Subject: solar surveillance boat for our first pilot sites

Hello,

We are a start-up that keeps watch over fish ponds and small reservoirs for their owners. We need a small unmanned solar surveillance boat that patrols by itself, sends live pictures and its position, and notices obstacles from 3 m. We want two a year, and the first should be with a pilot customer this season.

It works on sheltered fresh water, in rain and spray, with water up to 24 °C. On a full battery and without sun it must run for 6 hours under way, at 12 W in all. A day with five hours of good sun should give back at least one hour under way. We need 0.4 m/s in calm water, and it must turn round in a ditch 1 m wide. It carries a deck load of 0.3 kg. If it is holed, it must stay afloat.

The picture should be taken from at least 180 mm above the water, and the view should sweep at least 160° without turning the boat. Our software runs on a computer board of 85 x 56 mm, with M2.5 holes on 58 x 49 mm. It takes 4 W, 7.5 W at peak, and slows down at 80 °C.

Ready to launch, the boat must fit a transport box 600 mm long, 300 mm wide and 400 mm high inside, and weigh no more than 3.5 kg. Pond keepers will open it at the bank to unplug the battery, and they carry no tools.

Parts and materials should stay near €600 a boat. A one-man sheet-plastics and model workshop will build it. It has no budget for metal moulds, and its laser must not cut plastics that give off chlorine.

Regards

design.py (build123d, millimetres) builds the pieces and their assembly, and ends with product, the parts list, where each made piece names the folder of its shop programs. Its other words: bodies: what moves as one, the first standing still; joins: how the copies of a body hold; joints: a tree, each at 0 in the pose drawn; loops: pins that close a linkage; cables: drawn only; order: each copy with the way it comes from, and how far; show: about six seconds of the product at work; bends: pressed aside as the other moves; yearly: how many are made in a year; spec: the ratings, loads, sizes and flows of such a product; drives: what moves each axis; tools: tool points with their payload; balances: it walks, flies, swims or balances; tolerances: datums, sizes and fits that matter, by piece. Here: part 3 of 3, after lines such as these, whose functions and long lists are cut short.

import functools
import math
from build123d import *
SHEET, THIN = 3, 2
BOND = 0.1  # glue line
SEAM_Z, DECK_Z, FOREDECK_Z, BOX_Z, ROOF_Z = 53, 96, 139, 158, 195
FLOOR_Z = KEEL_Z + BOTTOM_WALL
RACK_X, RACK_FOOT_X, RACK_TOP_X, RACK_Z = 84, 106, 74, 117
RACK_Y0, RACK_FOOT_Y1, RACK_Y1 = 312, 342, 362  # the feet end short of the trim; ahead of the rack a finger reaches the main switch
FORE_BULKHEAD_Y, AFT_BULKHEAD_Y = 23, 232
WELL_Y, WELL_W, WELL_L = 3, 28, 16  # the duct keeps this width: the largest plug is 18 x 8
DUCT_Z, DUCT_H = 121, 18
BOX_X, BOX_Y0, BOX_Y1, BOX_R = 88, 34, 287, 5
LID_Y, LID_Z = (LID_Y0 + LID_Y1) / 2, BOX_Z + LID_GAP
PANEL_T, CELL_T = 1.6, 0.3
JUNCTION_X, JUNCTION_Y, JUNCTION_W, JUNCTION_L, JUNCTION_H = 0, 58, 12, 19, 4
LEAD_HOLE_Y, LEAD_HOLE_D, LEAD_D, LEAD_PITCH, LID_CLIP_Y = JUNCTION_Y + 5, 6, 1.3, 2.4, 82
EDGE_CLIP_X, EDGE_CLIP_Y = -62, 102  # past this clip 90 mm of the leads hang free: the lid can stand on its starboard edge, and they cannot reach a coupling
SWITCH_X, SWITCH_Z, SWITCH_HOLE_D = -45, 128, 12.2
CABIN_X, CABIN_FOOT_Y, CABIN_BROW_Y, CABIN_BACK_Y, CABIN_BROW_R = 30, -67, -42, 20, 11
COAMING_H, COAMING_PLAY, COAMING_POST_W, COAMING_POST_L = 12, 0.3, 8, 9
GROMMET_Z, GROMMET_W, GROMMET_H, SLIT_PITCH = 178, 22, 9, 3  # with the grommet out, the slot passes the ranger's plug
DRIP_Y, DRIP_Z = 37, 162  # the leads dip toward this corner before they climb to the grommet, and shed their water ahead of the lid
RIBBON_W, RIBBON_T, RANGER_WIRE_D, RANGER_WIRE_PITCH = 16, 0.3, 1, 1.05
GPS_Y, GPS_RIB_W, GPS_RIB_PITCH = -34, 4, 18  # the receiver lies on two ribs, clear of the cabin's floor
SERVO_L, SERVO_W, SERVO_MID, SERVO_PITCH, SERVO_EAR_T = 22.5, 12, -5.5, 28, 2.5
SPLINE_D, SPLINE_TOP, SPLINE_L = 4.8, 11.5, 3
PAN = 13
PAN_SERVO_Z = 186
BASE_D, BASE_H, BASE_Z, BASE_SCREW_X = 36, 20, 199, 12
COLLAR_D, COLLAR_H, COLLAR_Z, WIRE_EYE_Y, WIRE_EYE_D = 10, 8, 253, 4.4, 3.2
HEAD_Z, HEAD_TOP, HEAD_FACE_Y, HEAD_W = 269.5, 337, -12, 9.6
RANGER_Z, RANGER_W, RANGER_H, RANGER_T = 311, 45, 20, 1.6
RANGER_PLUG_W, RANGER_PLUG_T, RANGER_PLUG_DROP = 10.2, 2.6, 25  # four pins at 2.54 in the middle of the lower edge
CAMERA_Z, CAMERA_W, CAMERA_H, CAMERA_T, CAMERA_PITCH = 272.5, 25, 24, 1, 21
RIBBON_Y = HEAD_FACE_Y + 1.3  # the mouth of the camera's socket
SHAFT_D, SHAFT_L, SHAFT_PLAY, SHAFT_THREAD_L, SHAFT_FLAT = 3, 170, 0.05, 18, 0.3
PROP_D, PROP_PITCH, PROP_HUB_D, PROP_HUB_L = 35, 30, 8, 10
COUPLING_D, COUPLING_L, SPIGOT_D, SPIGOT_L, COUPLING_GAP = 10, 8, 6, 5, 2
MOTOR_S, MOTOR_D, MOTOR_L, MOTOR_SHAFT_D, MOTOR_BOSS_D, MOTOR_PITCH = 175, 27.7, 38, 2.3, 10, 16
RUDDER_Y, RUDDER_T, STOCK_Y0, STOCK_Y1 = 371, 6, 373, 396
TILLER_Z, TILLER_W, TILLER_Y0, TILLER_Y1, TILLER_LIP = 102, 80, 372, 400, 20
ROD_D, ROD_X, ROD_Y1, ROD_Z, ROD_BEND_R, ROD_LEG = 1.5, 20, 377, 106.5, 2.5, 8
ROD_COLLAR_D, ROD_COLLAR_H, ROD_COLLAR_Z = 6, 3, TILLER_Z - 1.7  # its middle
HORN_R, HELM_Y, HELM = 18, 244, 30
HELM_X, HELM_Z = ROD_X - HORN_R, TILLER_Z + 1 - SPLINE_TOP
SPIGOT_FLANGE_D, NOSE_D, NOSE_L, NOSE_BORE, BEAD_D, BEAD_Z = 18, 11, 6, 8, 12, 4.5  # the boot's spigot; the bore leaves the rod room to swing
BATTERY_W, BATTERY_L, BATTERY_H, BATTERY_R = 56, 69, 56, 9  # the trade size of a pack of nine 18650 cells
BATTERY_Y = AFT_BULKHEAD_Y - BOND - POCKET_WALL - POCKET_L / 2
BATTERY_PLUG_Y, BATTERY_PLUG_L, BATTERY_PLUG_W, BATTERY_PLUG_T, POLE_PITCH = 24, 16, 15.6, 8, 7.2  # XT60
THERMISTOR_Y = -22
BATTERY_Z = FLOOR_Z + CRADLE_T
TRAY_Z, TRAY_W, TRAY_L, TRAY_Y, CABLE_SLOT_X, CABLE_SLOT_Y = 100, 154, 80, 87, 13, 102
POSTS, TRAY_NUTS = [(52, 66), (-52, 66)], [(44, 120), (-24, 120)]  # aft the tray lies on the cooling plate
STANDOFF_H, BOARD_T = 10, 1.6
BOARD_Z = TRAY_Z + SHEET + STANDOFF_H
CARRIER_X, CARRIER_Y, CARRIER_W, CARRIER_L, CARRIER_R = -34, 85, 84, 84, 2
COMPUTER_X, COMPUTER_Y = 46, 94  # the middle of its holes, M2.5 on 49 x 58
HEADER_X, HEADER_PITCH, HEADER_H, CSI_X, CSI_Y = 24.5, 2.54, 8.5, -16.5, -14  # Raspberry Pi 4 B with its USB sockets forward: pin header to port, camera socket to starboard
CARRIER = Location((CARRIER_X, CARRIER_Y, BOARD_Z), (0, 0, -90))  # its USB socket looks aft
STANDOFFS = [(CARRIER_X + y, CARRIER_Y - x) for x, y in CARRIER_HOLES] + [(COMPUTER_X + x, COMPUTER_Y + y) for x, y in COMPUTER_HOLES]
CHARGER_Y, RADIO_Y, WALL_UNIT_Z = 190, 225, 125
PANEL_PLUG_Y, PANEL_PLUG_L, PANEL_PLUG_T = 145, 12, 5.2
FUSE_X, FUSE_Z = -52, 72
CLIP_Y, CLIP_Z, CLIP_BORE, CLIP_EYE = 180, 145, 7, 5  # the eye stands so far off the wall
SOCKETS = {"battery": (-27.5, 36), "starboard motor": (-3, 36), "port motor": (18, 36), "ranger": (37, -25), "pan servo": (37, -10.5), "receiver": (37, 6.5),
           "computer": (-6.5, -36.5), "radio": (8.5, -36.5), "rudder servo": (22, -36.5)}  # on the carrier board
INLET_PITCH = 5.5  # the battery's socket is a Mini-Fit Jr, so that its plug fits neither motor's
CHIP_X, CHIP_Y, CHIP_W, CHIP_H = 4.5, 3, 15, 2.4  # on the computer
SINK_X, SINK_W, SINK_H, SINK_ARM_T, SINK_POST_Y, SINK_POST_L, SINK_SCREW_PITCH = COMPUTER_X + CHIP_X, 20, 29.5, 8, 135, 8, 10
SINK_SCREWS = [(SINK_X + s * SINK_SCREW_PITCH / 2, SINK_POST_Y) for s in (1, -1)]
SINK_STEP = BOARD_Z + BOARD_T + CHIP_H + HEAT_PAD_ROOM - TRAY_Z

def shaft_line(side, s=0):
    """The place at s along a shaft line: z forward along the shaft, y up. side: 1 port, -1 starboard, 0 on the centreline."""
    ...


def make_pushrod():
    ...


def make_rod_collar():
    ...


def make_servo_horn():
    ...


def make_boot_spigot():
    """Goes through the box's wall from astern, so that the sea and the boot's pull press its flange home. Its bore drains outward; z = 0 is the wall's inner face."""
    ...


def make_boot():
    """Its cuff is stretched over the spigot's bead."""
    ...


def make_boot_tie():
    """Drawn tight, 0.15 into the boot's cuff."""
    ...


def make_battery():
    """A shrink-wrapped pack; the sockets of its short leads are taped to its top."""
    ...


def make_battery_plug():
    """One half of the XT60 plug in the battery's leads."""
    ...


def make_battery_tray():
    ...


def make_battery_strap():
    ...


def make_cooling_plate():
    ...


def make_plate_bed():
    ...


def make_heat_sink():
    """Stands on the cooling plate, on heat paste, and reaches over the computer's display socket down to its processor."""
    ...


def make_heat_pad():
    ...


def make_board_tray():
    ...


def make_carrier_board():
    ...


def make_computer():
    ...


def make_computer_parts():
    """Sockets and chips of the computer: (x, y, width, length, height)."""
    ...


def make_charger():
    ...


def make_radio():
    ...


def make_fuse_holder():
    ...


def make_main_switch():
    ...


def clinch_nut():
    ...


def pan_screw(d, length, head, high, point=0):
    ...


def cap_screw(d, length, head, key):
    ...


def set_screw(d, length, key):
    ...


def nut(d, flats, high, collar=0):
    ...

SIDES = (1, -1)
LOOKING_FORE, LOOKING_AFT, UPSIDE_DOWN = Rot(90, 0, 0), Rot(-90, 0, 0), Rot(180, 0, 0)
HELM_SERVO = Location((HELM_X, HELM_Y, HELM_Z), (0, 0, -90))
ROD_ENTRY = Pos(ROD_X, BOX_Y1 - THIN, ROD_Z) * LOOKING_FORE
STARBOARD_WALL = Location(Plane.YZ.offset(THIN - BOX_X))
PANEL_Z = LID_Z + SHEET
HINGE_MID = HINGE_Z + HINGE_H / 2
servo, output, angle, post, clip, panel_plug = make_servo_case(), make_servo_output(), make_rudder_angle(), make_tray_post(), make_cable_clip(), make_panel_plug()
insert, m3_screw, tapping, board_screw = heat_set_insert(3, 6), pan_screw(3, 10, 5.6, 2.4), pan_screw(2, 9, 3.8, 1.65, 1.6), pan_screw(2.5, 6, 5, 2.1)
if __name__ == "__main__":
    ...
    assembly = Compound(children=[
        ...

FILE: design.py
        Pos(HELM_X, HELM_Y, TILLER_Z) * make_servo_horn(),  # Servo horn-1
        HELM_SERVO * Pos(0, 0, SPLINE_TOP + 1) * cap_screw(2, 6, 3.8, 1.5),  # Spline screw-1
        Pos(ROD_X, HELM_Y, ROD_Z) * make_pushrod(),  # Pushrod-1
        *[Pos(ROD_X, y, ROD_COLLAR_Z) * make_rod_collar() for y in (HELM_Y, ROD_Y1)],  # Rod collar
        *[Pos(ROD_X + ROD_D / 2 + 3, y, ROD_COLLAR_Z) * Rot(0, 90, 0) * set_screw(2, 3, 0.9) for y in (HELM_Y, ROD_Y1)],  # Collar set screw
        ROD_ENTRY * make_boot_spigot(),  # Boot spigot-1
        ROD_ENTRY * make_boot(),  # Pushrod boot-1
        ROD_ENTRY * Pos(0, 0, BEAD_Z / 2) * make_boot_tie(),  # Boot tie-1

        Pos(0, BATTERY_Y, FLOOR_Z) * make_battery_tray(),  # Battery tray-1
        Pos(0, BATTERY_Y, BATTERY_Z) * make_battery(),  # Battery-1
        Pos(0, BATTERY_Y, BATTERY_Z) * make_battery_strap(),  # Battery strap-1
        Pos(-BATTERY_PLUG_L / 2, BATTERY_Y + BATTERY_PLUG_Y, BATTERY_Z + BATTERY_H) * make_battery_plug(),  # Battery plug-1
        Pos(0, 0, FLOOR_Z) * make_plate_bed(),  # Cooling plate bed-1
        Location() * make_cooling_plate(),  # Cooling plate-1
        *[Pos(x, y, TRAY_Z - SHEET) * UPSIDE_DOWN * clinch_nut() for x, y in TRAY_NUTS + SINK_SCREWS],  # Plate nut
        *[Pos(x, y, FLOOR_Z + BOND) * post for x, y in POSTS],  # Tray post
        *[Pos(x, y, TRAY_Z) * insert for x, y in POSTS],  # Post insert
        Pos(0, TRAY_Y, TRAY_Z) * make_board_tray(),  # Board tray-1
        *[Pos(x, y, TRAY_Z + SHEET) * pan_screw(3, 8, 5.6, 2.4) for x, y in POSTS + TRAY_NUTS],  # Tray screw
        *[Pos(x, y, TRAY_Z + SHEET) * nut(2.5, 5, STANDOFF_H) for x, y in STANDOFFS],  # Standoff
        *[Pos(x, y, TRAY_Z) * UPSIDE_DOWN * board_screw for x, y in STANDOFFS],  # Standoff screw
        CARRIER * make_carrier_board(),  # Carrier board-1
        Pos(COMPUTER_X, COMPUTER_Y, BOARD_Z) * make_computer(),  # Computer board-1
        Pos(COMPUTER_X, COMPUTER_Y, BOARD_Z + BOARD_T) * make_computer_parts(),  # Computer sockets-1
        *[Pos(x, y, BOARD_Z + BOARD_T) * board_screw for x, y in STANDOFFS],  # Board screw
        Pos(COMPUTER_X + CHIP_X, COMPUTER_Y + CHIP_Y, TRAY_Z + SINK_STEP) * make_heat_pad(),  # Thermal pad-1
        Pos(SINK_X, SINK_POST_Y, TRAY_Z) * make_heat_sink(),  # Heat sink-1
        *[Pos(x, y, TRAY_Z + SINK_H) * cap_screw(3, 35, 5.5, 2.5) for x, y in SINK_SCREWS],  # Heat sink screw
        STARBOARD_WALL * Pos(CHARGER_Y, WALL_UNIT_Z) * make_charger(),  # Solar charger-1
        STARBOARD_WALL * Pos(PANEL_PLUG_Y + PANEL_PLUG_L / 2, WALL_UNIT_Z) * panel_plug,  # Panel socket-1
        STARBOARD_WALL * Pos(PANEL_PLUG_Y - PANEL_PLUG_L / 2, WALL_UNIT_Z) * panel_plug,  # Panel plug-1
        Pos(BOX_X - THIN, RADIO_Y, WALL_UNIT_Z) * Rot(0, -90, 90) * make_radio(),  # Radio-1
        *[Pos(s * (BOX_X - THIN), CLIP_Y, CLIP_Z) * Rot(0, -90 * s, 90) * clip for s in SIDES],  # Cable clip
        Pos(JUNCTION_X, LID_CLIP_Y, LID_Z) * Rot(180, 0, 90) * clip,  # Cable clip

        Pos(EDGE_CLIP_X, EDGE_CLIP_Y, LID_Z) * UPSIDE_DOWN * clip,  # Cable clip
        Pos(FUSE_X, AFT_BULKHEAD_Y, FUSE_Z) * LOOKING_FORE * make_fuse_holder(),  # Fuse holder-1
        Pos(SWITCH_X, BOX_Y1, SWITCH_Z) * LOOKING_AFT * make_main_switch(),  # Main switch-1
        Pos(SWITCH_X, BOX_Y1, SWITCH_Z) * LOOKING_AFT * nut(12, 16, 4),  # Switch nut-1
    ])


def made(folder, material, finish, **more):
    return {"folder": folder, "material": material, "finish": finish, **more}


def bought(name, finish, material, grams=None, **more):
    return {"bought": name, "finish": finish, "material": material, **({"grams": grams} if grams else {}), **more}


def stainless(name):
    return {"bought": name, "material": "stainless steel 316"}


def female(d, pitch, start, end):
    return {"male": False, "d": d, "pitch": pitch, "from": start, "to": end}


RED, WHITE, BLACK = "#d2102a paint", "#efece4 plastic", "#1a1a1c plastic"
WHITE_PAINT, BLACK_PAINT = "#efece4 paint", "#1a1a1c paint"
PANEL = "solar panel 16.5 V 6 W, 30 cells, frameless laminate"
SERVO = "micro servo MG90S 5 V, metal gears 250:1, 0.18 N m at stall, with potentiometer"
MOTOR = "brushed DC motor RS-385 12 V 8 W, 28 mm, with 470 nF suppression capacitor"
RANGER_UNIT = "ultrasonic ranger HC-SR04 5 V 15 mA"
CAMERA_UNIT = "camera module 5 MP 3.3 V, 25 x 24"
COMPUTER = "single-board computer Raspberry Pi 4, 5.1 V 4 W, 7.5 W at peak, with wireless link"
SHAFT_SET = "model boat shaft set: stainless shaft 3 x 170 with M3 end, brass tube 6 x 140, two bronze bushes, NBR lip seal and grease nipple"
COUPLING = "flexible model boat coupling 2.3 to 3, 10 x 28, with bonded rubber sleeve"
PANEL_CONNECTOR = "XT30 plug and socket, 15 A"
INSERT = {"bought": "INSERT M3x6"}
SEALANT = bought("polyurethane marine sealant", "white rubber", "TPU")
HUB_THREAD = female(3, 0.5, [0, COUPLING_D / 2, COUPLING_L / 2], [0, 0, COUPLING_L / 2])

PIECES = {
    "Hull bottom": made("hull_bottom", "ASA", RED),
    "Hull side": made("hull_side", "ASA", RED),
    "Butt strap": made("butt_strap", "ASA", WHITE),
    "Floor plate": made("floor_plate", "ASA", WHITE),
    "Main deck": made("main_deck", "ASA", WHITE),
    "Foredeck": made("foredeck", "ASA", WHITE),
    "Step wall": made("step_wall", "ASA", WHITE),
    "Cable duct": made("cable_duct", "ASA", WHITE),
    "Fore bulkhead": made("fore_bulkhead", "ASA", WHITE),
    "Aft bulkhead": made("aft_bulkhead", "ASA", WHITE),
    "Bow foam": made("bow_foam", "foam", "#9cc7e6 foam"),
    "Side foam": made("side_foam", "foam", "#9cc7e6 foam"),
    "Stern foam": made("stern_foam", "foam", "#9cc7e6 foam"),
    "Aft trim": bought("edge trim, L section 6.5 x 5.5, 0.8 m", "black rubber", "rubber EPDM", flexible=True),
    "Fore trim": bought("edge trim, L section 6.5 x 5.5, 0.7 m", "black rubber", "rubber EPDM", flexible=True),
    "Transom block": made("transom_block", "PETG", BLACK),
    "Transom insert": INSERT,
    "Load rack": made("load_rack", "ASA", WHITE),
    "Box wall": made("box_wall", "ASA", WHITE),
    "Box rim": made("box_rim", "ASA", WHITE),
    "Rim magnet": {"bought": "MAGNET 7x3"},
    "Hatch upstand": made("hatch_upstand", "ASA", WHITE),
    "Lid gasket": bought("self-adhesive closed-cell EPDM sponge strip 3 x 3, 0.8 m", "black foam", "foam"),
    "Lid": made("lid", "ASA", BLACK),
    "Lid magnet": {"bought": "MAGNET 7x5"},
    "Lid cleat": made("lid_cleat", "ASA", BLACK),
    "Lid tab": made("lid_tab", "ASA", WHITE),
    "Solar panel": bought(PANEL, "#e4e8f4 plastic", "PET", 62),
    "Solar cells": bought(PANEL, "#343c74 plastic", "silicon", 18),
    "Bus bars": bought(PANEL, "zinc steel", "copper", 2),
    "Junction box": bought(PANEL, BLACK, "PC", 2),
    "Lead seal": SEALANT,
    "Roll": made("roll", "ASA", WHITE),
    "Roll plug": made("roll_plug", "foam", "#e6e27a foam"),
    "Cabin coaming": made("cabin_coaming", "ASA", WHITE),
    "Cabin": made("cabin", "ASA", WHITE_PAINT),
    "Cabin insert": INSERT,
    "Cabin screw": stainless("ISO7045 M3x10"),
    "Cabin edging": bought("self-adhesive vinyl edging tape 10 x 0.5, 0.3 m", BLACK, "PVC", flexible=True),
    "Grommet": bought("oblong slit grommet for a 22 x 9 slot in 2 mm", "black rubber", "rubber EPDM"),
    "Grommet seal": SEALANT,
    "Satellite receiver": bought("satellite receiver with compass, 5 V 50 mA, 10 Hz", "#c8b9a0 plastic", "FR4", 14),
    "Pan bracket": made("pan_bracket", "PETG", BLACK_PAINT),
    "Servo case": bought(SERVO, BLACK, "ABS", 12.5),
    "Servo output": bought(SERVO, "brass", "brass C360", 1, threads=[female(2, 0.4, [0, 0, SPLINE_TOP], [0, 0, SPLINE_TOP - 6])]),
    "Pan servo screw": stainless("TAPPING 2x9"),
    "Mast hub": made("mast_hub", "acetal (POM)", WHITE),
    "Mast washer": bought("PTFE thrust washer 9.2 x 15 x 1", WHITE, "PTFE"),
    "Mast": made("mast", "aluminium 6061-T6", WHITE_PAINT),
    "Mast pin": stainless("ISO2338 2x14"),
    "Mast base": made("mast_base", "ASA", WHITE),
    "Base gasket": made("base_gasket", "foam", "black foam"),
    "Mast bush": made("mast_bush", "acetal (POM)", WHITE),
    "Mast seal": {"bought": "ORING 6x1.5", "material": "rubber NBR"},
    "Base insert": INSERT,
    "Base screw": stainless("ISO7045 M3x12"),
    "Mast collar": made("mast_collar", "PETG", BLACK),
    "Ribbon pad": bought("self-adhesive firm EPDM sponge strip 6 x 1.5, 16 long", "black foam", "foam"),
    "Ribbon clamp screw": stainless("TAPPING 2x9"),
    "Head bracket": made("head_bracket", "PETG", WHITE),
    "Head cap": made("head_cap", "PETG", WHITE),
    "Pinch screw": stainless("TAPPING 2x9"),
    "Shield": made("shield", "ASA", WHITE),
    "Head screw": stainless("TAPPING 2.2x16"),
    "Ranger board": bought(RANGER_UNIT, "#173a78 plastic", "FR4", 4.5),
    "Ranger transducers": bought(RANGER_UNIT, "aluminium", "aluminium 6061-T6", 3.6),
    "Ranger mesh": bought(RANGER_UNIT, BLACK, "PA6", 0.2),
    "Sensor plate": made("sensor_plate", "acrylic", "#0b2a9c plastic"),
    "Camera board": bought(CAMERA_UNIT, "#0c5a40 plastic", "FR4", 2.4),
    "Camera lens": bought(CAMERA_UNIT, BLACK, "PC", 0.6),
    "Sensor screw": stainless("TAPPING 1.8x6"),
    "Motor mount": made("motor_mount", "ASA", BLACK),
    "Motor case": bought(MOTOR, "zinc steel", "steel DC01", 48, threads=[female(2.5, 0.45, [s * MOTOR_PITCH / 2, 0, 0], [s * MOTOR_PITCH / 2, 0, 5]) for s in SIDES]),
    "Motor rotor": bought(MOTOR, "steel", "steel C45", 24),
    "Motor screw": stainless("ISO4762 M2.5x8"),
    "Motor hub": bought(COUPLING, "brass", "brass C360", threads=[HUB_THREAD]),
    "Coupling sleeve": bought(COUPLING, "#b5482f rubber", "silicone"),
    "Shaft hub": bought(COUPLING, "brass", "brass C360", threads=[HUB_THREAD]),
    "Coupling set screw": stainless("ISO4026 M3x4"),
    "Port skeg": made("port_skeg", "ASA", RED),
    "Starboard skeg": made("starboard_skeg", "ASA", RED),
    "Stern tube": bought(SHAFT_SET, "brass", "brass C360"),
    "Tube collar": made("tube_collar", "ASA", WHITE),
    "Tube bush": bought(SHAFT_SET, "bronze", "phosphor bronze"),
    "Gland bush": bought(SHAFT_SET, "bronze", "phosphor bronze"),
    "Shaft seal": bought(SHAFT_SET, "black rubber", "rubber NBR"),
    "Propeller shaft": bought(SHAFT_SET, "stainless steel", "stainless steel 316", threads=[{"male": True, "d": 3, "pitch": 0.5, "from": [0, 0, 0], "to": [0, 0, SHAFT_THREAD_L]}]),
    "Thrust washer": bought("PTFE thrust washer 3.2 x 7 x 1", WHITE, "PTFE"),
    "Drive nut": stainless("ISO4032 M3"),
    "Port propeller": bought("boat propeller 35 x 30, three blades, left hand, M3", BLACK, "PA6-GF30", threads=[female(3, 0.5, [0, 0, 0], [0, 0, PROP_HUB_L])]),
    "Starboard propeller": bought("boat propeller 35 x 30, three blades, right hand, M3", BLACK, "PA6-GF30", threads=[female(3, 0.5, [0, 0, 0], [0, 0, PROP_HUB_L])]),
    "Propeller locknut": stainless("ISO10511 M3"),
    "Rudder angle": made("rudder_angle", "aluminium 5052-H32", "aluminium"),
    "Transom screw": stainless("ISO7045 M3x10"),
    "Hinge block": made("hinge_block", "acetal (POM)", "#7d827c plastic"),
    "Hinge screw": stainless("ISO4762 M3x18"),
    "Hinge locknut": stainless("ISO10511 M3"),
    "Rudder": made("rudder", "ASA", WHITE),
    "Rudder pin": bought("hinge pin 3 x 30, knurled at one end", "stainless steel", "stainless steel 316"),
    "Tiller": made("tiller", "ASA", WHITE),
    "Rudder servo mount": made("helm_mount", "PETG", BLACK),
    "Rudder servo screw": stainless("TAPPING 2x9"),
    "Servo horn": bought("servo horn 18 mm for a 4.8 spline", BLACK, "PA6"),
    "Spline screw": stainless("ISO4762 M2x6"),
    "Pushrod": made("pushrod", "stainless spring steel 301", "stainless steel"),
    "Rod collar": bought("wheel collar 1.6 x 6 x 3, tapped M2", "stainless steel", "stainless steel 316", threads=[female(2, 0.4, [ROD_COLLAR_D / 2, 0, 0], [0, 0, 0])]),
    "Collar set screw": stainless("ISO4026 M2x3"),
    "Boot spigot": made("boot_spigot", "ASA", WHITE_PAINT),
    "Pushrod boot": bought("pushrod bellows 16 x 30, with a cuff for an 11 spigot", "black rubber", "rubber EPDM", flexible=True),
    "Boot tie": bought("cable tie 2.5 x 100", BLACK, "PA6", flexible=True),
    "Battery tray": made("battery_tray", "PETG", BLACK),
    "Battery": bought("lithium-ion battery pack 3S3P 18650, 11.1 V 7.8 Ah, 69 x 56 x 56, with 10 A protection and balancing board, NTC thermistor and XT60 socket", "#1f5fb8 plastic", "PVC", 440),
    "Battery plug": bought("XT60 plug, 30 A", "#e8c020 plastic", "PA6", 3.5),
    "Battery strap": bought("hook-and-loop strap 20 x 250", "#d9731a fabric", "fabric", 4, flexible=True),
    "Cooling plate bed": bought("heat-conducting silicone adhesive, 1 W/m K", "grey rubber", "silicone"),
    "Cooling plate": made("cooling_plate", "aluminium 1050-H14", "aluminium"),
    "Plate nut": {"bought": "CLINCH M3"},
    "Tray post": made("tray_post", "PETG", BLACK),
    "Post insert": INSERT,
    "Board tray": made("board_tray", "ASA", WHITE),
    "Tray screw": stainless("ISO7045 M3x8"),
    "Standoff": bought("brass standoff M2.5 x 10, tapped through", "brass", "brass C360", threads=[female(2.5, 0.45, [0, 0, 0], [0, 0, STANDOFF_H])]),
    "Standoff screw": stainless("ISO7045 M2.5x6"),
    "Carrier board": made("carrier_board", "FR4", "#14663c plastic"),
    "Computer board": bought(COMPUTER, "#1c7a45 plastic", "FR4", 22),
    "Computer sockets": bought(COMPUTER, "zinc steel", "steel DC01", 24),
    "Board screw": stainless("ISO7045 M2.5x6"),
    "Thermal pad": bought("soft thermal gap pad 15 x 15 x 1.5, 6 W/m K", "grey rubber", "silicone"),
    "Heat sink": made("heat_sink", "aluminium 6061-T6", "aluminium"),
    "Heat sink screw": stainless("ISO4762 M3x35"),
    "Solar charger": bought("solar charge controller CN3722 for 3S lithium-ion, 12.6 V 1 A, panel held at 14 V, with thermistor input and blocking diode", "#1b4fa0 plastic", "FR4", 14),
    "Panel socket": bought(PANEL_CONNECTOR, "#e8c020 plastic", "PA6", 1),
    "Panel plug": bought(PANEL_CONNECTOR, "#e8c020 plastic", "PA6", 1),
    "Radio": bought("433 MHz radio HC-12 5 V 100 mW with helical aerial", "#1b4fa0 plastic", "FR4", 5),
    "Cable clip": bought("self-adhesive cable clip 7 mm", WHITE, "PA6"),
    "Fuse holder": bought("blade fuse holder with 5 A fuse, 32 V", BLACK, "PA6", 8),
    "Main switch": bought("toggle main switch 12 V 15 A, IP67", BLACK, "PA6", 20, threads=[{"male": True, "d": 12, "pitch": 1, "from": [0, 0, -THIN], "to": [0, 0, 7]}]),
    "Switch nut": bought("panel sealing nut M12 x 1", BLACK, "PA6", threads=[female(12, 1, [0, 0, 0], [0, 0, 4])]),
}


def copies(piece, *numbers):
    return [f"{piece}-{n}" for n in numbers]


def glued(copy, *others):
    return [[copy, other, "glue"] for other in others]


def turned(*point):
    """A point or direction of the head, as it stands."""
    return list(Vector(point).rotate(Axis.Z, PAN))


def on_shaft(side, s, x=0, y=0):
    return list((shaft_line(side, s) * Pos(x, y, 0)).position)


def put(names, way=None, travel=None, **more):
    return {"put": [names] if isinstance(names, str) else names, **({"from": way, "travel": travel} if way else {}), **more}


def far(way, distance):
    return [distance * v for v in way]


ABOVE, BELOW, AHEAD, ASTERN, TO_PORT, TO_STARBOARD = [0, 0, 1], [0, 0, -1], [0, -1, 0], [0, 1, 0], [1, 0, 0], [-1, 0, 0]
UP_SHAFT, OFF_SHAFT = (list(axis) for axis in (Plane(shaft_line(0)).z_dir, Plane(shaft_line(0)).y_dir))
DOWN_SHAFT, HEAD_FRONT, HEAD_BACK = far(UP_SHAFT, -1), turned(*AHEAD), turned(*ASTERN)
DRIVE_LINES = ((1, 1, "port", "Port"), (2, -1, "starboard", "Starboard"))

BODIES = {
    "hull": ["Hull bottom-1"],
    "head": ["Servo output-1", "Mast hub-1", "Mast washer-1", "Mast-1", "Mast pin-1", "Mast collar-1", "Ribbon pad-1", "Ribbon clamp screw-1", "Head bracket-1", "Head cap-1", *copies("Pinch screw", 1, 2), "Shield-1",
             *copies("Head screw", 1, 2), "Ranger board-1", "Ranger transducers-1", *copies("Ranger mesh", 1, 2), "Sensor plate-1", "Camera board-1", "Camera lens-1", *copies("Sensor screw", 1, 2, 3, 4)],
    **{f"{name} shaft": [f"Motor rotor-{n}", f"Motor hub-{n}", f"Coupling sleeve-{n}", f"Shaft hub-{n}", *copies("Coupling set screw", n, n + 2), f"Propeller shaft-{n}", *copies("Thrust washer", 2 * n - 1, 2 * n),
                         f"Drive nut-{n}", f"{title} propeller-1", f"Propeller locknut-{n}"] for n, _, name, title in DRIVE_LINES},
    "horn": ["Servo output-2", "Servo horn-1", "Spline screw-1"],
    "pushrod": ["Pushrod-1", *copies("Rod collar", 1, 2), *copies("Collar set screw", 1, 2)],
    "rudder": ["Rudder-1", "Rudder pin-1", "Tiller-1"],
}

# Glue is gap-filling methacrylate in the hull, with a fillet along every seam that keeps water out; solvent cement between the flat faces of box and lid;
# epoxy on other plastics and metals; and contact adhesive on foam and rubber. The panel is bedded on an unbroken bead of marine sealant.
# Receiver, charger, panel socket, radio, fuse holder and clips sit on foam tape, and the sensor plate on two dabs of silicone: these peel off
JOINS = [
    *glued("Hull bottom-1", "Hull side-1", "Floor plate-1", "Fore bulkhead-1", "Aft bulkhead-1", "Battery tray-1", "Port skeg-1", "Starboard skeg-1", *copies("Motor mount", 1, 2), *copies("Tray post", 1, 2)),
    *glued("Cooling plate bed-1", "Hull bottom-1", "Cooling plate-1"),
    *glued("Hull side-1", "Butt strap-1", "Fore bulkhead-1", "Aft bulkhead-1", "Main deck-1", "Step wall-1", "Foredeck-1", "Transom block-1", *copies("Bow foam", 1, 2), *copies("Side foam", 1, 2), *copies("Stern foam", 1, 2)),
    *glued("Main deck-1", "Fore bulkhead-1", "Aft bulkhead-1", "Step wall-1", "Box wall-1", "Aft trim-1", "Load rack-1"),
    *glued("Foredeck-1", "Step wall-1", "Fore trim-1", "Cabin coaming-1"),
    *glued("Cabin coaming-1", "Satellite receiver-1"),
    *glued("Cable duct-1", "Foredeck-1", "Step wall-1", "Box wall-1"),
    *glued("Aft bulkhead-1", "Rudder servo mount-1", "Fuse holder-1", *copies("Tube collar", 1, 2)),
    *glued("Box wall-1", "Box rim-1", "Roll-1", "Boot spigot-1", "Solar charger-1", "Panel socket-1", "Radio-1", *copies("Cable clip", 1, 2)),
    *glued("Box rim-1", "Hatch upstand-1", "Lid gasket-1", *copies("Rim magnet", *range(1, 7))),
    *glued("Lid-1", "Lid tab-1", "Solar panel-1", "Lead seal-1", *copies("Cable clip", 3, 4), *copies("Lid cleat", 1, 2, 3, 4), *copies("Lid magnet", *range(1, 7))),
    *[[f"Lid magnet-{n}", f"Rim magnet-{n}", "magnet"] for n in range(1, 7)],
    *glued("Solar panel-1", "Solar cells-1", "Junction box-1"),
    *glued("Solar cells-1", "Bus bars-1"),
    *glued("Roll-1", *copies("Roll plug", 1, 2)),
    *glued("Cabin-1", "Cabin edging-1", "Pan bracket-1", "Grommet seal-1"),
    *glued("Mast base-1", "Base gasket-1"),
    *glued("Mast collar-1", "Mast-1", "Ribbon pad-1"),
    *glued("Heat sink-1", "Thermal pad-1"),
    *glued("Sensor plate-1", "Ranger transducers-1"),
    *glued("Rudder-1", "Tiller-1"),
    # The inserts are melted in, and held by their knurls
    *[[f"Transom insert-{n}", "Transom block-1", "press"] for n in range(1, 5)],
    *[[f"Cabin insert-{n}", "Cabin coaming-1", "press"] for n in (1, 2)],
    *[[f"Post insert-{n}", f"Tray post-{n}", "press"] for n in (1, 2)],
    *[[f"Base insert-{n}", "Mast base-1", "press"] for n in (1, 2)],
    *[join for n, _, _, title in DRIVE_LINES for join in (
        *glued(f"Stern tube-{n}", f"Motor mount-{n}", f"Tube collar-{n}", f"{title} skeg-1"),
        *glued(f"Propeller shaft-{n}", f"Drive nut-{n}", f"{title} propeller-1"),  # thread locker, as the shafts run both ways
        *glued(f"Motor hub-{n}", f"Coupling set screw-{n}"), *glued(f"Shaft hub-{n}", f"Coupling set screw-{n + 2}"), *glued(f"Motor case-{n}", *copies("Motor screw", 2 * n - 1, 2 * n)))],  # thread locker
    *[[f"Plate nut-{n}", "Cooling plate-1", "press"] for n in range(1, 5)],
    ["Pushrod boot-1", "Boot spigot-1", "clamp"],
    ["Boot tie-1", "Pushrod boot-1", "clamp"],
    ["Mast bush-1", "Mast base-1", "press"],  # the hub below keeps it in
    ["Mast hub-1", "Servo output-1", "press"],
    ["Mast pin-1", "Mast hub-1", "press"],  # hub and mast are reamed together; the base round them keeps the pin in
    ["Mast pin-1", "Mast-1", "press"],
    ["Head bracket-1", "Mast-1", "clamp"],
    ["Head cap-1", "Mast-1", "clamp"],
    ["Servo horn-1", "Servo output-2", "press"],  # a spline under a centre screw
    ["Rudder pin-1", "Rudder-1", "press"],
    ["Computer sockets-1", "Computer board-1", "solder"],
    ["Battery strap-1", "Battery-1", "tie"],
    ["Battery strap-1", "Battery tray-1", "tie"],
]

ORDER = [
    put("Hull bottom-1"),
    put("Hull side-1", ABOVE, 20),
    put("Butt strap-1", ABOVE, 30),
    put("Floor plate-1", ABOVE, 115),
    put("Aft bulkhead-1", ABOVE, 115),
    {"group": "transom block", "steps": [put("Transom block-1"), put(copies("Transom insert", 1, 2, 3, 4), ASTERN, 8)]},
    put("@transom block", ABOVE, 70),
    *[step for n, _, name, title in DRIVE_LINES for step in (
        {"group": f"{name} drive", "steps": [
            put(f"Motor mount-{n}"),
            put([f"{piece}-{n}" for piece in ("Stern tube", "Tube bush", "Gland bush", "Shaft seal", "Propeller shaft")], OFF_SHAFT, 30),
            put(f"Thrust washer-{2 * n}", path=[far(UP_SHAFT, 12), far(OFF_SHAFT, 40)]),
            put([f"Motor hub-{n}", f"Coupling sleeve-{n}", f"Shaft hub-{n}"], UP_SHAFT, 80),
            put([f"Motor case-{n}", f"Motor rotor-{n}"], UP_SHAFT, 55),
            put(copies("Motor screw", 2 * n - 1, 2 * n), path=[far(DOWN_SHAFT, 10), far(OFF_SHAFT, 40)]),
            put(copies("Coupling set screw", n, n + 2), OFF_SHAFT, 30),
            put(f"Tube collar-{n}", DOWN_SHAFT, 120)]},
        put(f"@{name} drive", path=[far(UP_SHAFT, 116), far(ABOVE, 95)]),
        put(f"{title} skeg-1", DOWN_SHAFT, 70),
        put(f"Thrust washer-{2 * n - 1}", DOWN_SHAFT, 40),
        put(f"Drive nut-{n}", DOWN_SHAFT, 40),
        put(f"{title} propeller-1", DOWN_SHAFT, 40),
        put(f"Propeller locknut-{n}", DOWN_SHAFT, 30))],
    put("Fore bulkhead-1", ABOVE, 115),
    *[put(f"Bow foam-{n}", ABOVE, 90) for n in (1, 2)],
    put(copies("Side foam", 1, 2) + copies("Stern foam", 1, 2), ABOVE, 90),
    put("Battery tray-1", ABOVE, 115),
    put("Cooling plate bed-1", in_place="poured"),
    {"group": "cooling plate", "steps": [put("Cooling plate-1"), put(copies("Plate nut", 1, 2, 3, 4), BELOW, 5)]},
    put("@cooling plate", ABOVE, 115),
    *[step for n in (1, 2) for step in ({"group": f"post {n}", "steps": [put(f"Tray post-{n}"), put(f"Post insert-{n}", ABOVE, 8)]}, put(f"@post {n}", ABOVE, 115))],
    put(["Rudder servo mount-1", "Fuse holder-1"], ABOVE, 75),
    put("Main deck-1", ABOVE, 50),
    put("Step wall-1", ABOVE, 45),
    {"group": "box", "steps": [
        put("Box wall-1"), put("Main switch-1", path=[far(AHEAD, 25), far(ABOVE, 50)]), put("Switch nut-1", ASTERN, 22), put(["Solar charger-1", "Radio-1"], ABOVE, 50), put(["Panel socket-1", "Panel plug-1"], ABOVE, 50),
        put(copies("Cable clip", 1, 2), ABOVE, 20), put("Roll-1", AHEAD, 10), put("Roll plug-1", TO_PORT, 25), put("Roll plug-2", TO_STARBOARD, 25), put("Box rim-1", ABOVE, 10),
        put(copies("Rim magnet", *range(1, 7)), ABOVE, 6), put("Hatch upstand-1", ABOVE, 6), put("Lid gasket-1", ABOVE, 6)]},
    put("@box", ABOVE, 70),
    put("Cable duct-1", path=[far(AHEAD, 14), far(ABOVE, 50)]),
    {"group": "mast base", "steps": [put("Mast base-1"), put("Mast seal-1", BELOW, 22), put("Mast bush-1", BELOW, 20), put(copies("Base insert", 1, 2), BELOW, 8), put("Base gasket-1", BELOW, 5)]},
    {"group": "mast", "steps": [put("Mast hub-1"), put("Mast-1", ABOVE, 12), put("Mast pin-1", turned(*TO_PORT), 20)]},
    {"group": "cabin", "steps": [
        put("Cabin-1"), put("Cabin edging-1", path=[[0, -20, 20]]), put("Grommet-1", ASTERN, 8), put("Pan bracket-1", ABOVE, 12),
        put(["Servo case-1", "Servo output-1"], BELOW, 60), put(copies("Pan servo screw", 1, 2), BELOW, 55), put("Mast washer-1", ABOVE, 8), put("@mast", ABOVE, 10),
        put("@mast base", ABOVE, 140), put(copies("Base screw", 1, 2), BELOW, 66), put("Grommet seal-1", in_place="poured")]},  # with ribbon and wires laid in
    {"group": "coaming", "steps": [put("Cabin coaming-1"), put(copies("Cabin insert", 1, 2), ASTERN, 8)]},
    {"group": "foredeck", "steps": [put("Foredeck-1"), put("Fore trim-1", ABOVE, 10), put("@coaming", ABOVE, 12), put("Satellite receiver-1", ABOVE, 35)]},
    put("@foredeck", ABOVE, 30),
    put("Aft trim-1", ABOVE, 110),
    put("@cabin", ABOVE, 35),
    put(copies("Cabin screw", 1, 2), ASTERN, 14),
    {"group": "collar", "steps": [put("Mast collar-1"), put("Ribbon pad-1", ABOVE, 8)]},
    put("@collar", ABOVE, 85),
    {"group": "head", "steps": [
        put("Head bracket-1"), put(["Ranger board-1", "Ranger transducers-1", *copies("Ranger mesh", 1, 2)], HEAD_FRONT, 10),
        put(["Camera board-1", "Camera lens-1"], HEAD_FRONT, 10), put(copies("Sensor screw", 1, 2, 3, 4), HEAD_FRONT, 15), put("Sensor plate-1", HEAD_FRONT, 15)]},
    put("@head", HEAD_FRONT, 130),
    put("Head cap-1", ABOVE, 70),
    put(copies("Pinch screw", 1, 2), HEAD_BACK, 20),
    put("Shield-1", HEAD_BACK, 60),
    put(copies("Head screw", 1, 2), HEAD_BACK, 20),
    put("Ribbon clamp screw-1", HEAD_FRONT, 20),
    put(copies("Rudder angle", 1, 2), ASTERN, 60),
    put(copies("Transom screw", 1, 2, 3, 4), ASTERN, 70),
    put("Hinge block-1", ASTERN, 30),
    put(copies("Hinge screw", 1, 2), path=[far(TO_PORT, 19), far(ABOVE, 30)]),
    put(copies("Hinge locknut", 1, 2), path=[far(TO_STARBOARD, 8), far(ABOVE, 30)]),
    put("Rudder-1", ASTERN, 20),
    put("Rudder pin-1", ABOVE, 42),
    put("Tiller-1", ABOVE, 25),
    put(["Servo case-2", "Servo output-2"], path=[far(ASTERN, SERVO_W + 2), far(ABOVE, 95)]),
    put(copies("Rudder servo screw", 1, 2), ABOVE, 85),
    put("Servo horn-1", ABOVE, 65),
    put("Spline screw-1", ABOVE, 65),
    put("Pushrod-1", path=[far(ABOVE, 5.7), far(ASTERN, 165)]),
    put("Boot spigot-1", along="Pushrod-1"),
    put("Pushrod boot-1", along="Pushrod-1"),
    put("Boot tie-1", in_place="tied"),
    put("Rod collar-1", path=[far(BELOW, 4), far(TO_PORT, 10), far(ABOVE, 70)]),
    put("Rod collar-2", BELOW, 105),
    put(copies("Collar set screw", 1, 2), path=[far(TO_PORT, 25), far(ABOVE, 70)]),
    put("Load rack-1", ABOVE, 70),
    {"group": "tray", "steps": [put("Board tray-1"), put(copies("Standoff", *range(1, 9)), ABOVE, 5), put(copies("Standoff screw", *range(1, 9)), BELOW, 8)]},
    put("@tray", path=[far(ABOVE, 4), far(ASTERN, 16), far(ABOVE, 70)]),
    put(copies("Tray screw", 1, 2, 3, 4), ABOVE, 70),
    put("Carrier board-1", path=[far(ABOVE, 2), far(ASTERN, 21), far(ABOVE, 55)]),
    put(["Computer board-1", "Computer sockets-1"], path=[far(ABOVE, 2), [-10, 25, 0], far(ABOVE, 55)]),
    put(copies("Board screw", *range(1, 9)), ABOVE, 55),
    {"group": "heat sink", "steps": [put("Heat sink-1"), put("Thermal pad-1", BELOW, 20)]},
    put("@heat sink", ABOVE, 62),
    put(copies("Heat sink screw", 1, 2), ABOVE, 68),
    put("Battery-1", ABOVE, 135),
    put("Battery strap-1", in_place="threaded"),
    put("Battery plug-1", path=[far(TO_STARBOARD, 8), far(ABOVE, 75)]),
    {"group": "lid", "steps": [
        put("Lid-1"), put(copies("Lid magnet", *range(1, 7)), BELOW, 6), put(["Lid tab-1", *copies("Cable clip", 3, 4), *copies("Lid cleat", 1, 2, 3, 4)], BELOW, 12),
        put(["Solar panel-1", "Solar cells-1", "Bus bars-1", "Junction box-1"], ABOVE, 6), put("Lead seal-1", in_place="poured")]},
    put("@lid", ABOVE, 16),
]


def lead(d, colour, *corners, on_head=0):
    """A cable through corners (x, y, z), rounded to 3.5 diameters or to a fourth figure. The first on_head corners turn with the head."""
    points, through = [Vector(corner[:3]) for corner in corners], []
    for k, point in enumerate(points):
        ways = [(b - a).normalized() for a, b in zip(points[max(k - 1, 0) : k + 1], points[max(k, 1) : k + 2])]
        reach = (corners[k][3] if corners[k][3:] else 3.5 * d) * math.tan(math.radians(ways[0].get_angle(ways[-1])) / 2)
        for way, side in zip(ways, (-1, 1)):
            through.append(["head" if k < on_head else "hull", list(point + way * reach * side), list(way)])
    return {"d": d, "finish": f"{colour} plastic", "through": through}


def into(socket, height, pin=0):
    """The last two corners of a cable that drops from that height into a socket of the carrier board; pin is measured along the socket."""
    x, y = SOCKETS[socket]
    end = (CARRIER * Pos(*((x, y + pin) if x > CARRIER_W / 2 - 10 else (x + pin, y)), BOARD_T + 1)).position
    return (end.X, end.Y, height), tuple(end)


def ranger_wire(colour, pin, a, b):
    """pin: its place along the plugs; a, b: its place in the bundle of four."""
    flat, y, z = pin / 2.5 * RANGER_WIRE_PITCH, HEAD_FACE_Y + RANGER_PLUG_T / 2, RANGER_Z - RANGER_PLUG_DROP
    head = [(pin, y, z), (pin, y, z - 5.5 + flat), (11 + a, y, z - 5.5 + flat), (10.5 + a, 2 + b, z - 5.5 + flat), (10.5 + a, 2 + b, HEAD_Z - 2), (a, WIRE_EYE_Y + b, COLLAR_Z + COLLAR_H + 2.3), (a, WIRE_EYE_Y + b, COLLAR_Z - 2)]
    slit, level, lane, drop = GROMMET_Z + SLIT_PITCH / 2, DUCT_Z + 3.5, LANE_Y + flat, into("ranger", 138, pin)
    return lead(RANGER_WIRE_D, colour, *[turned(*point) for point in head], (flat, 26, 215, 80), (flat, DRIP_Y + 6, slit - 2, 8), (flat, DRIP_Y - 0.5, DRIP_Z + 5), (flat, CABIN_BACK_Y + 8, slit),
                (flat, 7.5, slit), (flat, 7.5, level), (flat, lane, level), (-WELL_W / 2, lane, level), (-WELL_W / 2, lane, 138), (drop[0][0], lane, 138), *drop, on_head=len(head))


def pan_wire(k, colour):
    x, level, lane, drop = 1.15 * k - 4, DUCT_Z + 1, LANE_Y + 1.15 * k, into("pan servo", 133, 2.5 * k)
    return lead(1.1, colour, (x, 2, PAN_SERVO_Z - 18.5), (x, 2, level + 9), (x, 11, level), (x, lane, level), (drop[0][0], lane, level), (drop[0][0], lane, 133), *drop)


def computer_wire(colour, pin, way):
    """pin: its number in the outer row of the computer's header; way: its place along the carrier's socket. The ground wire crosses over the serial pair."""
    header, level = (COMPUTER_X + HEADER_X + HEADER_PITCH / 2, COMPUTER_Y + HEADER_PITCH * (21 - pin) / 2), 142.5 if pin == 6 else 141
    return lead(1.3, colour, (*header, BOARD_Z + BOARD_T + HEADER_H), (*header, level), *into("computer", level, way))


def fold(start, before, after, rise):
    """The way of a strand through a fold of the ribbon at 45 degrees, which lifts it by rise."""
    start, crease, up = Vector(start), (Vector(before) + Vector(after)).normalized(), Vector(0, 0, rise)
    run = crease * math.pi * abs(rise) / 2
    middle = start + run / 2 + up / 2 + (Vector(before) - Vector(after)).normalized() * abs(rise) / 2
    return [["hull", list(start), before], ["hull", list(middle), list((crease + up.normalized()).normalized())], ["hull", list(start + run + up), after]]


def ribbon_strand(x):
    slit, level, top, rise = GROMMET_Z - SLIT_PITCH / 2, DUCT_Z + 6.5, 138, 3.2
    foot = [(*turned(x, RIBBON_Y, z), 8) for z in (CAMERA_Z - 9.4, COLLAR_Z - 4)]
    way = [(*turned(0, RIBBON_Y, COLLAR_Z - 4), 0), (9, -18, 233, 8), (13, 2, 226, 16), (15, 46, 240, 22), (0, 72, 198, 22), (0, DRIP_Y, DRIP_Z, 6), (0, CABIN_BACK_Y + 7, slit, 5),
           (0, 9.5, slit, 4), (0, 9.5, level, 8), (0, 42, level, 4), (0, 42, top, 4), (0, 47, top, 0)]
    corners = []
    for a, (*at, radius), c in zip(way, way[1:], way[2:]):
        width = (Vector(at) - Vector(a[:3])).cross(Vector(c[:3]) - Vector(at)).normalized()
        corners.append((*(Vector(at) + width * math.copysign(1, width.X) * x), radius))
    first = fold((x, 54 + x, top), ASTERN, TO_PORT, rise)
    shift = first[-1][1][0] - x
    second = fold((CAMERA_SOCKET[0] + x - shift, *first[-1][1][1:]), TO_PORT, ASTERN, -rise)
    end = (CAMERA_SOCKET[0] + x, CAMERA_SOCKET[1])
    fore = lead(RIBBON_T, "white", *foot, *corners, first[0][1], on_head=2)
    aft = lead(RIBBON_T, "white", second[-1][1], (*end, top, 5), (*end, BOARD_Z + BOARD_T + 5.5))
    return {**fore, "through": fore["through"] + first[1:] + second[:-1] + aft["through"]}


def motor_wire(side, name, pole):
    """pole: 1 for the red wire, -1 for the black."""
    start, turn = (on_shaft(side, MOTOR_S + MOTOR_L + s, 10 * pole) for s in (5, 13 + 1.2 * (1 + pole * side)))
    rise, loft = (CABLE_SLOT_X + 2 * side, turn[1] + 5), 138 + side
    return lead(1.5, RED_WIRE if pole > 0 else "black", start, turn, (*rise, turn[2]), (*rise, loft), *into(f"{name} motor", loft, 2 * pole))


def panel_wire(pole, colour):
    """Runs taut under the lid through both clips, and hangs in a short bight from there to its plug."""
    x, y, z, under = JUNCTION_X + pole * LEAD_PITCH / 2, EDGE_CLIP_Y + pole * LEAD_PITCH / 2, WALL_UNIT_Z - 2.5 * pole, LID_Z - CLIP_EYE - 1.5
    bight = [(PLUG_X + 2 - pole, y, under), (PLUG_X, EDGE_CLIP_Y - 14 - 2 * pole, 143), (PLUG_X, EDGE_CLIP_Y - 2 - 2 * pole, z)]
    return lead(LEAD_D, colour, (x, LEAD_HOLE_Y, PANEL_Z + PANEL_T), (x, LEAD_HOLE_Y, under), (x, y, under), *bight, (PLUG_X, PANEL_PLUG_Y - PANEL_PLUG_L, z))


RED_WIRE, POLE_Z, CHARGER_X = "#c0281e", BATTERY_Z + BATTERY_H + BATTERY_PLUG_T / 2, THIN - BOX_X + 7.5
PLUS_POLE, MINUS_POLE = [(-BATTERY_PLUG_L, BATTERY_Y + BATTERY_PLUG_Y + s * POLE_PITCH / 2, POLE_Z) for s in SIDES]
SWITCH_IN, SWITCH_OUT = [(SWITCH_X, BOX_Y1 - THIN - 26, SWITCH_Z - 8 * s) for s in SIDES]
CLIP_X = BOX_X - THIN - CLIP_EYE
POLES, SERVO_WIRES = ((1, RED_WIRE), (-1, "black")), ((-1, RED_WIRE), (0, "orange"), (1, "brown"))
RIBBON_STRANDS = int(RIBBON_W / RIBBON_T / 2)  # on each side of the middle one
LANE_Y, PLUG_X = BOX_Y0 + THIN + 3, THIN - BOX_X + PANEL_PLUG_T / 2  # the lane runs between the box's front and the carrier board
FUSE_Y, CAMERA_SOCKET = AFT_BULKHEAD_Y - 5.5, (COMPUTER_X + CSI_X, COMPUTER_Y + CSI_Y)

# Rails
#   VSYS, 11.1 V (12.6 full), 1.1 A under way and 6 A for seconds: battery, 5 A fuse, main switch (also the stop), carrier board J1; wires of 0.75 mm2.
#     The panel charges through the controller on the fused side of the switch, so "off" stops all but the charging. At 60 C it peaks at 14 V, which still fills the pack.
#     VSYS feeds the controller and both converters; only the pack's own protection cuts it.
#   Motor rail, 4.2 A at most: Q2 sheds the motors alone below 9.3 V, and brings them back at 10.3 V. The peak load sags the pack by 0.85 V, so it trips only in the last tenth of the charge.
#   5 V, 3 A: converter U3, for both servos (0.7 A each at stall), radio, receiver and ranger. The controller switches it (D12).
#   5.1 V, 3 A: converter U6, for the computer and its camera alone (0.8 A, 1.5 A at peak). The controller switches it (D13), after a shut-down by the serial line.
#   3.3 V: the controller module's own regulator, for itself, the temperature sensor and the bridges' reference.
# Energy: the pack holds 86 Wh, and five hours of sun bring 23 Wh (4.6 W into the pack, with the panel at 60 C).
#   Under way 12 W: 6 h without sun. Watching 5.4 W: 14 h. Listening, with the computer off, 1 W: a night takes a sixth of the pack.
#   Asleep 0.15 W: both converters are off, and the controller wakes for one minute in ten to take a fix and report. It sleeps between watches, and below 10.6 V.
#   So a day's sun pays for 3.5 h of watching or 1.6 h under way, and the sleep between.
# Drivers and inputs
#   Starboard and port motor: bridges U1 and U2, which limit at 2.1 A and report the current (A6, A7); J2 and J3; two wires of 0.5 mm2 each.
#     The controller stops a fouled propeller; if it doesn't, the resettable fuses F1 and F2 (1 A) open within half a minute.
#   Pan servo: D9, J5. Rudder servo: D10, J9. Each servo reads its own potentiometer.
#   Ranger: A2 and A3, J4, four wires through the collar and the grommet.
#   Receiver and compass: D2, D4 and I2C, J6, six cores. Radio: D7 and D8, J8. Computer: D0, D1 and 5.1 V, J7, the only socket of five ways. Each of the three has a hardware UART.
#   Battery thermistor: two cores to the charger, which charges only from 0 to 45 C.
#   Camera: ribbon through the collar's clamp and the grommet to the computer. All leads of head and cabin pass the duct with their plugs on, and unplug in the box.
CABLES = [
    lead(2, RED_WIRE, PLUS_POLE, (FUSE_X + 19, *PLUS_POLE[1:]), (FUSE_X + 19, FUSE_Y, FUSE_Z), (FUSE_X + 11, FUSE_Y, FUSE_Z)),
    lead(2, RED_WIRE, (FUSE_X - 11, FUSE_Y, FUSE_Z), (FUSE_X - 19, FUSE_Y, FUSE_Z), (FUSE_X - 19, FUSE_Y, SWITCH_IN[2] - 6), (SWITCH_X, 246, SWITCH_IN[2]), SWITCH_IN),
    lead(2, RED_WIRE, SWITCH_OUT, (SWITCH_X, 246, SWITCH_OUT[2]), (-CLIP_X, CLIP_Y + 38, CLIP_Z - 1.5), (-CLIP_X, CLIP_Y - 40, CLIP_Z - 1.5), *into("battery", 140, -INLET_PITCH / 2)),
    lead(2, "black", MINUS_POLE, (-30, *MINUS_POLE[1:]), (-60, MINUS_POLE[1], CLIP_Z + 1.5), (-CLIP_X, CLIP_Y + 20, CLIP_Z + 1.5), (-CLIP_X, CLIP_Y - 42, CLIP_Z + 1.5), *into("battery", 142, INLET_PITCH / 2)),
    *[panel_wire(pole, colour) for pole, colour in POLES],
    *[lead(1.3, colour, (PLUG_X, PANEL_PLUG_Y + PANEL_PLUG_L, z), (PLUG_X, PANEL_PLUG_Y + PANEL_PLUG_L + 2.5, z), (CHARGER_X, CHARGER_Y - 24.75, z), (CHARGER_X, CHARGER_Y - 22.25, z))
      for s, colour in POLES for z in [WALL_UNIT_Z - 2.5 * s]],
    lead(1.5, RED_WIRE, (CHARGER_X, CHARGER_Y + 22.25, WALL_UNIT_Z + 2.5), (CHARGER_X, 235, WALL_UNIT_Z + 2.5), (SWITCH_X - 2, 250, SWITCH_IN[2]), (SWITCH_X - 2, *SWITCH_IN[1:])),
    lead(1.5, "black", (CHARGER_X, CHARGER_Y + 22.25, WALL_UNIT_Z - 2.5), (CHARGER_X, 219, WALL_UNIT_Z - 2.5), (CHARGER_X + 12, 219, 108), (-36, MINUS_POLE[1] + 1.8, POLE_Z), (MINUS_POLE[0], MINUS_POLE[1] + 1.8, POLE_Z)),
    lead(1.6, "white", (-6, BATTERY_Y + THERMISTOR_Y, POLE_Z - 1), (-22, BATTERY_Y + THERMISTOR_Y, POLE_Z - 1), (-62, CHARGER_Y + 11, WALL_UNIT_Z - 8), (THIN - BOX_X + 9, CHARGER_Y + 11, WALL_UNIT_Z - 8)),
    *[motor_wire(side, name, pole) for _, side, name, _ in DRIVE_LINES for pole in SIDES],
    *[lead(1.1, colour, (HELM_X + SERVO_MID + SERVO_L / 2, HELM_Y + 1.1 * k, HELM_Z - 15), (34, HELM_Y + 1.1 * k, HELM_Z - 15), (34, HELM_Y + 1.1 * k, CLIP_Z - 1.3),
           (CLIP_X + 1.1 * k, CLIP_Y + 25 + k, CLIP_Z - 1.3), (CLIP_X + 1.1 * k, CLIP_Y - 45 - k, CLIP_Z - 1.3), *into("rudder servo", 144, 2.5 * k)) for k, colour in SERVO_WIRES],
    *[pan_wire(k, colour) for k, colour in SERVO_WIRES],
    lead(2.4, "grey", (11, GPS_Y + 14, FOREDECK_Z + COAMING_H + 3), (11, 1, FOREDECK_Z + COAMING_H + 3), (11, 1, DUCT_Z + 13), (11, 16, DUCT_Z - 2), (11, 44, DUCT_Z - 2), (11, 44, 147), *into("receiver", 147)),
    *[computer_wire(colour, pin, 2.5 * (k - 2)) for k, (colour, pin) in enumerate(((RED_WIRE, 2), (RED_WIRE, 4), ("yellow", 8), ("green", 10), ("black", 6)))],
    lead(2, "grey", (BOX_X - THIN - 9, RADIO_Y - 11, WALL_UNIT_Z), (65, RADIO_Y - 11, WALL_UNIT_Z), (65, RADIO_Y - 11, CLIP_Z + 1.5), (CLIP_X, CLIP_Y + 15, CLIP_Z + 1.5), (CLIP_X, CLIP_Y - 40, CLIP_Z + 1.5), *into("radio", 148)),
    *[ranger_wire(colour, 2.5 * (k - 1.5), a, b) for k, (colour, a, b) in enumerate((("#7a3f8f", -0.52, -0.52), ("white", -0.52, 0.52), ("grey", 0.52, 0.52), ("black", 0.52, -0.52)))],
    *[ribbon_strand(k * RIBBON_T) for k in range(-RIBBON_STRANDS, RIBBON_STRANDS + 1)],
]

product = {
    "name": "Autonomous solar surveillance boat",
    "yearly": 2,
    "pieces": PIECES,
    "bodies": BODIES,
    "joins": JOINS,
    "joints": [
        {"name": "mast pan", "type": "hinge", "on": "hull", "moves": "head", "at": [0, 0, BASE_Z], "axis": ABOVE, "range": [-90 - PAN, 90 - PAN]},
        *[{"name": f"{name} propeller", "type": "hinge", "on": "hull", "moves": f"{name} shaft", "at": on_shaft(side, 0), "axis": UP_SHAFT} for _, side, name, _ in DRIVE_LINES],
        {"name": "helm", "type": "hinge", "on": "hull", "moves": "horn", "at": [HELM_X, HELM_Y, TILLER_Z], "axis": ABOVE, "range": [-HELM, HELM]},
        {"name": "pushrod", "type": "hinge", "on": "horn", "moves": "pushrod", "at": [ROD_X, HELM_Y, TILLER_Z], "axis": ABOVE},
        {"name": "rudder", "type": "hinge", "on": "hull", "moves": "rudder", "at": [0, RUDDER_Y, HINGE_MID], "axis": ABOVE},
    ],
    "loops": [{"between": ["pushrod", "rudder"], "at": [ROD_X, ROD_Y1, TILLER_Z], "axis": ABOVE}],
    "bends": [["Pushrod boot-1", "Pushrod-1"]],
    "drives": [
        {"joint": "mast pan", "by": ["Servo case-1", "Servo output-1"], "rated": 0.06, "peak": 0.18, "speed": 300, "brake": False},
        *[{"joint": f"{name} propeller", "by": [f"Motor case-{n}", f"Motor rotor-{n}"], "rated": 0.008, "peak": 0.03, "speed": 18000, "brake": False} for n, _, name, _ in DRIVE_LINES],
        {"joint": "helm", "by": ["Servo case-2", "Servo output-2"], "rated": 0.06, "peak": 0.18, "speed": 300, "brake": False},
    ],
    "tools": [{"on": "Load rack-1", "at": [0, (RACK_Y0 + RACK_Y1) / 2, RACK_Z], "payload_kg": 0.3}],
    "balances": True,  # it floats; ashore it rests on skegs and keel, 4 degrees down by the bow
    "cables": CABLES,
    "tolerances": {"together": [["Mast", "Mast hub"]]},
    "order": ORDER,
    "show": [
        {"move": {"mast pan": 90 - PAN, "port propeller": -1440, "starboard propeller": 1440}, "seconds": 1.3, "steady": True},
        {"move": {"mast pan": -90 - PAN, "helm": HELM, "port propeller": -4320, "starboard propeller": 3240}, "seconds": 2.4, "steady": True},
        {"move": {"mast pan": -PAN, "helm": -HELM, "port propeller": -5400, "starboard propeller": 5040}, "seconds": 1.5, "steady": True},
        {"move": {"mast pan": 0, "helm": 0, "port propeller": -6480, "starboard propeller": 6120}, "seconds": 0.9, "steady": True},
    ],
    "spec": {"grams": 2580, "volts": 11.1, "watts": 12, "run_hours": 6, "use": "outdoor, wet"},
}
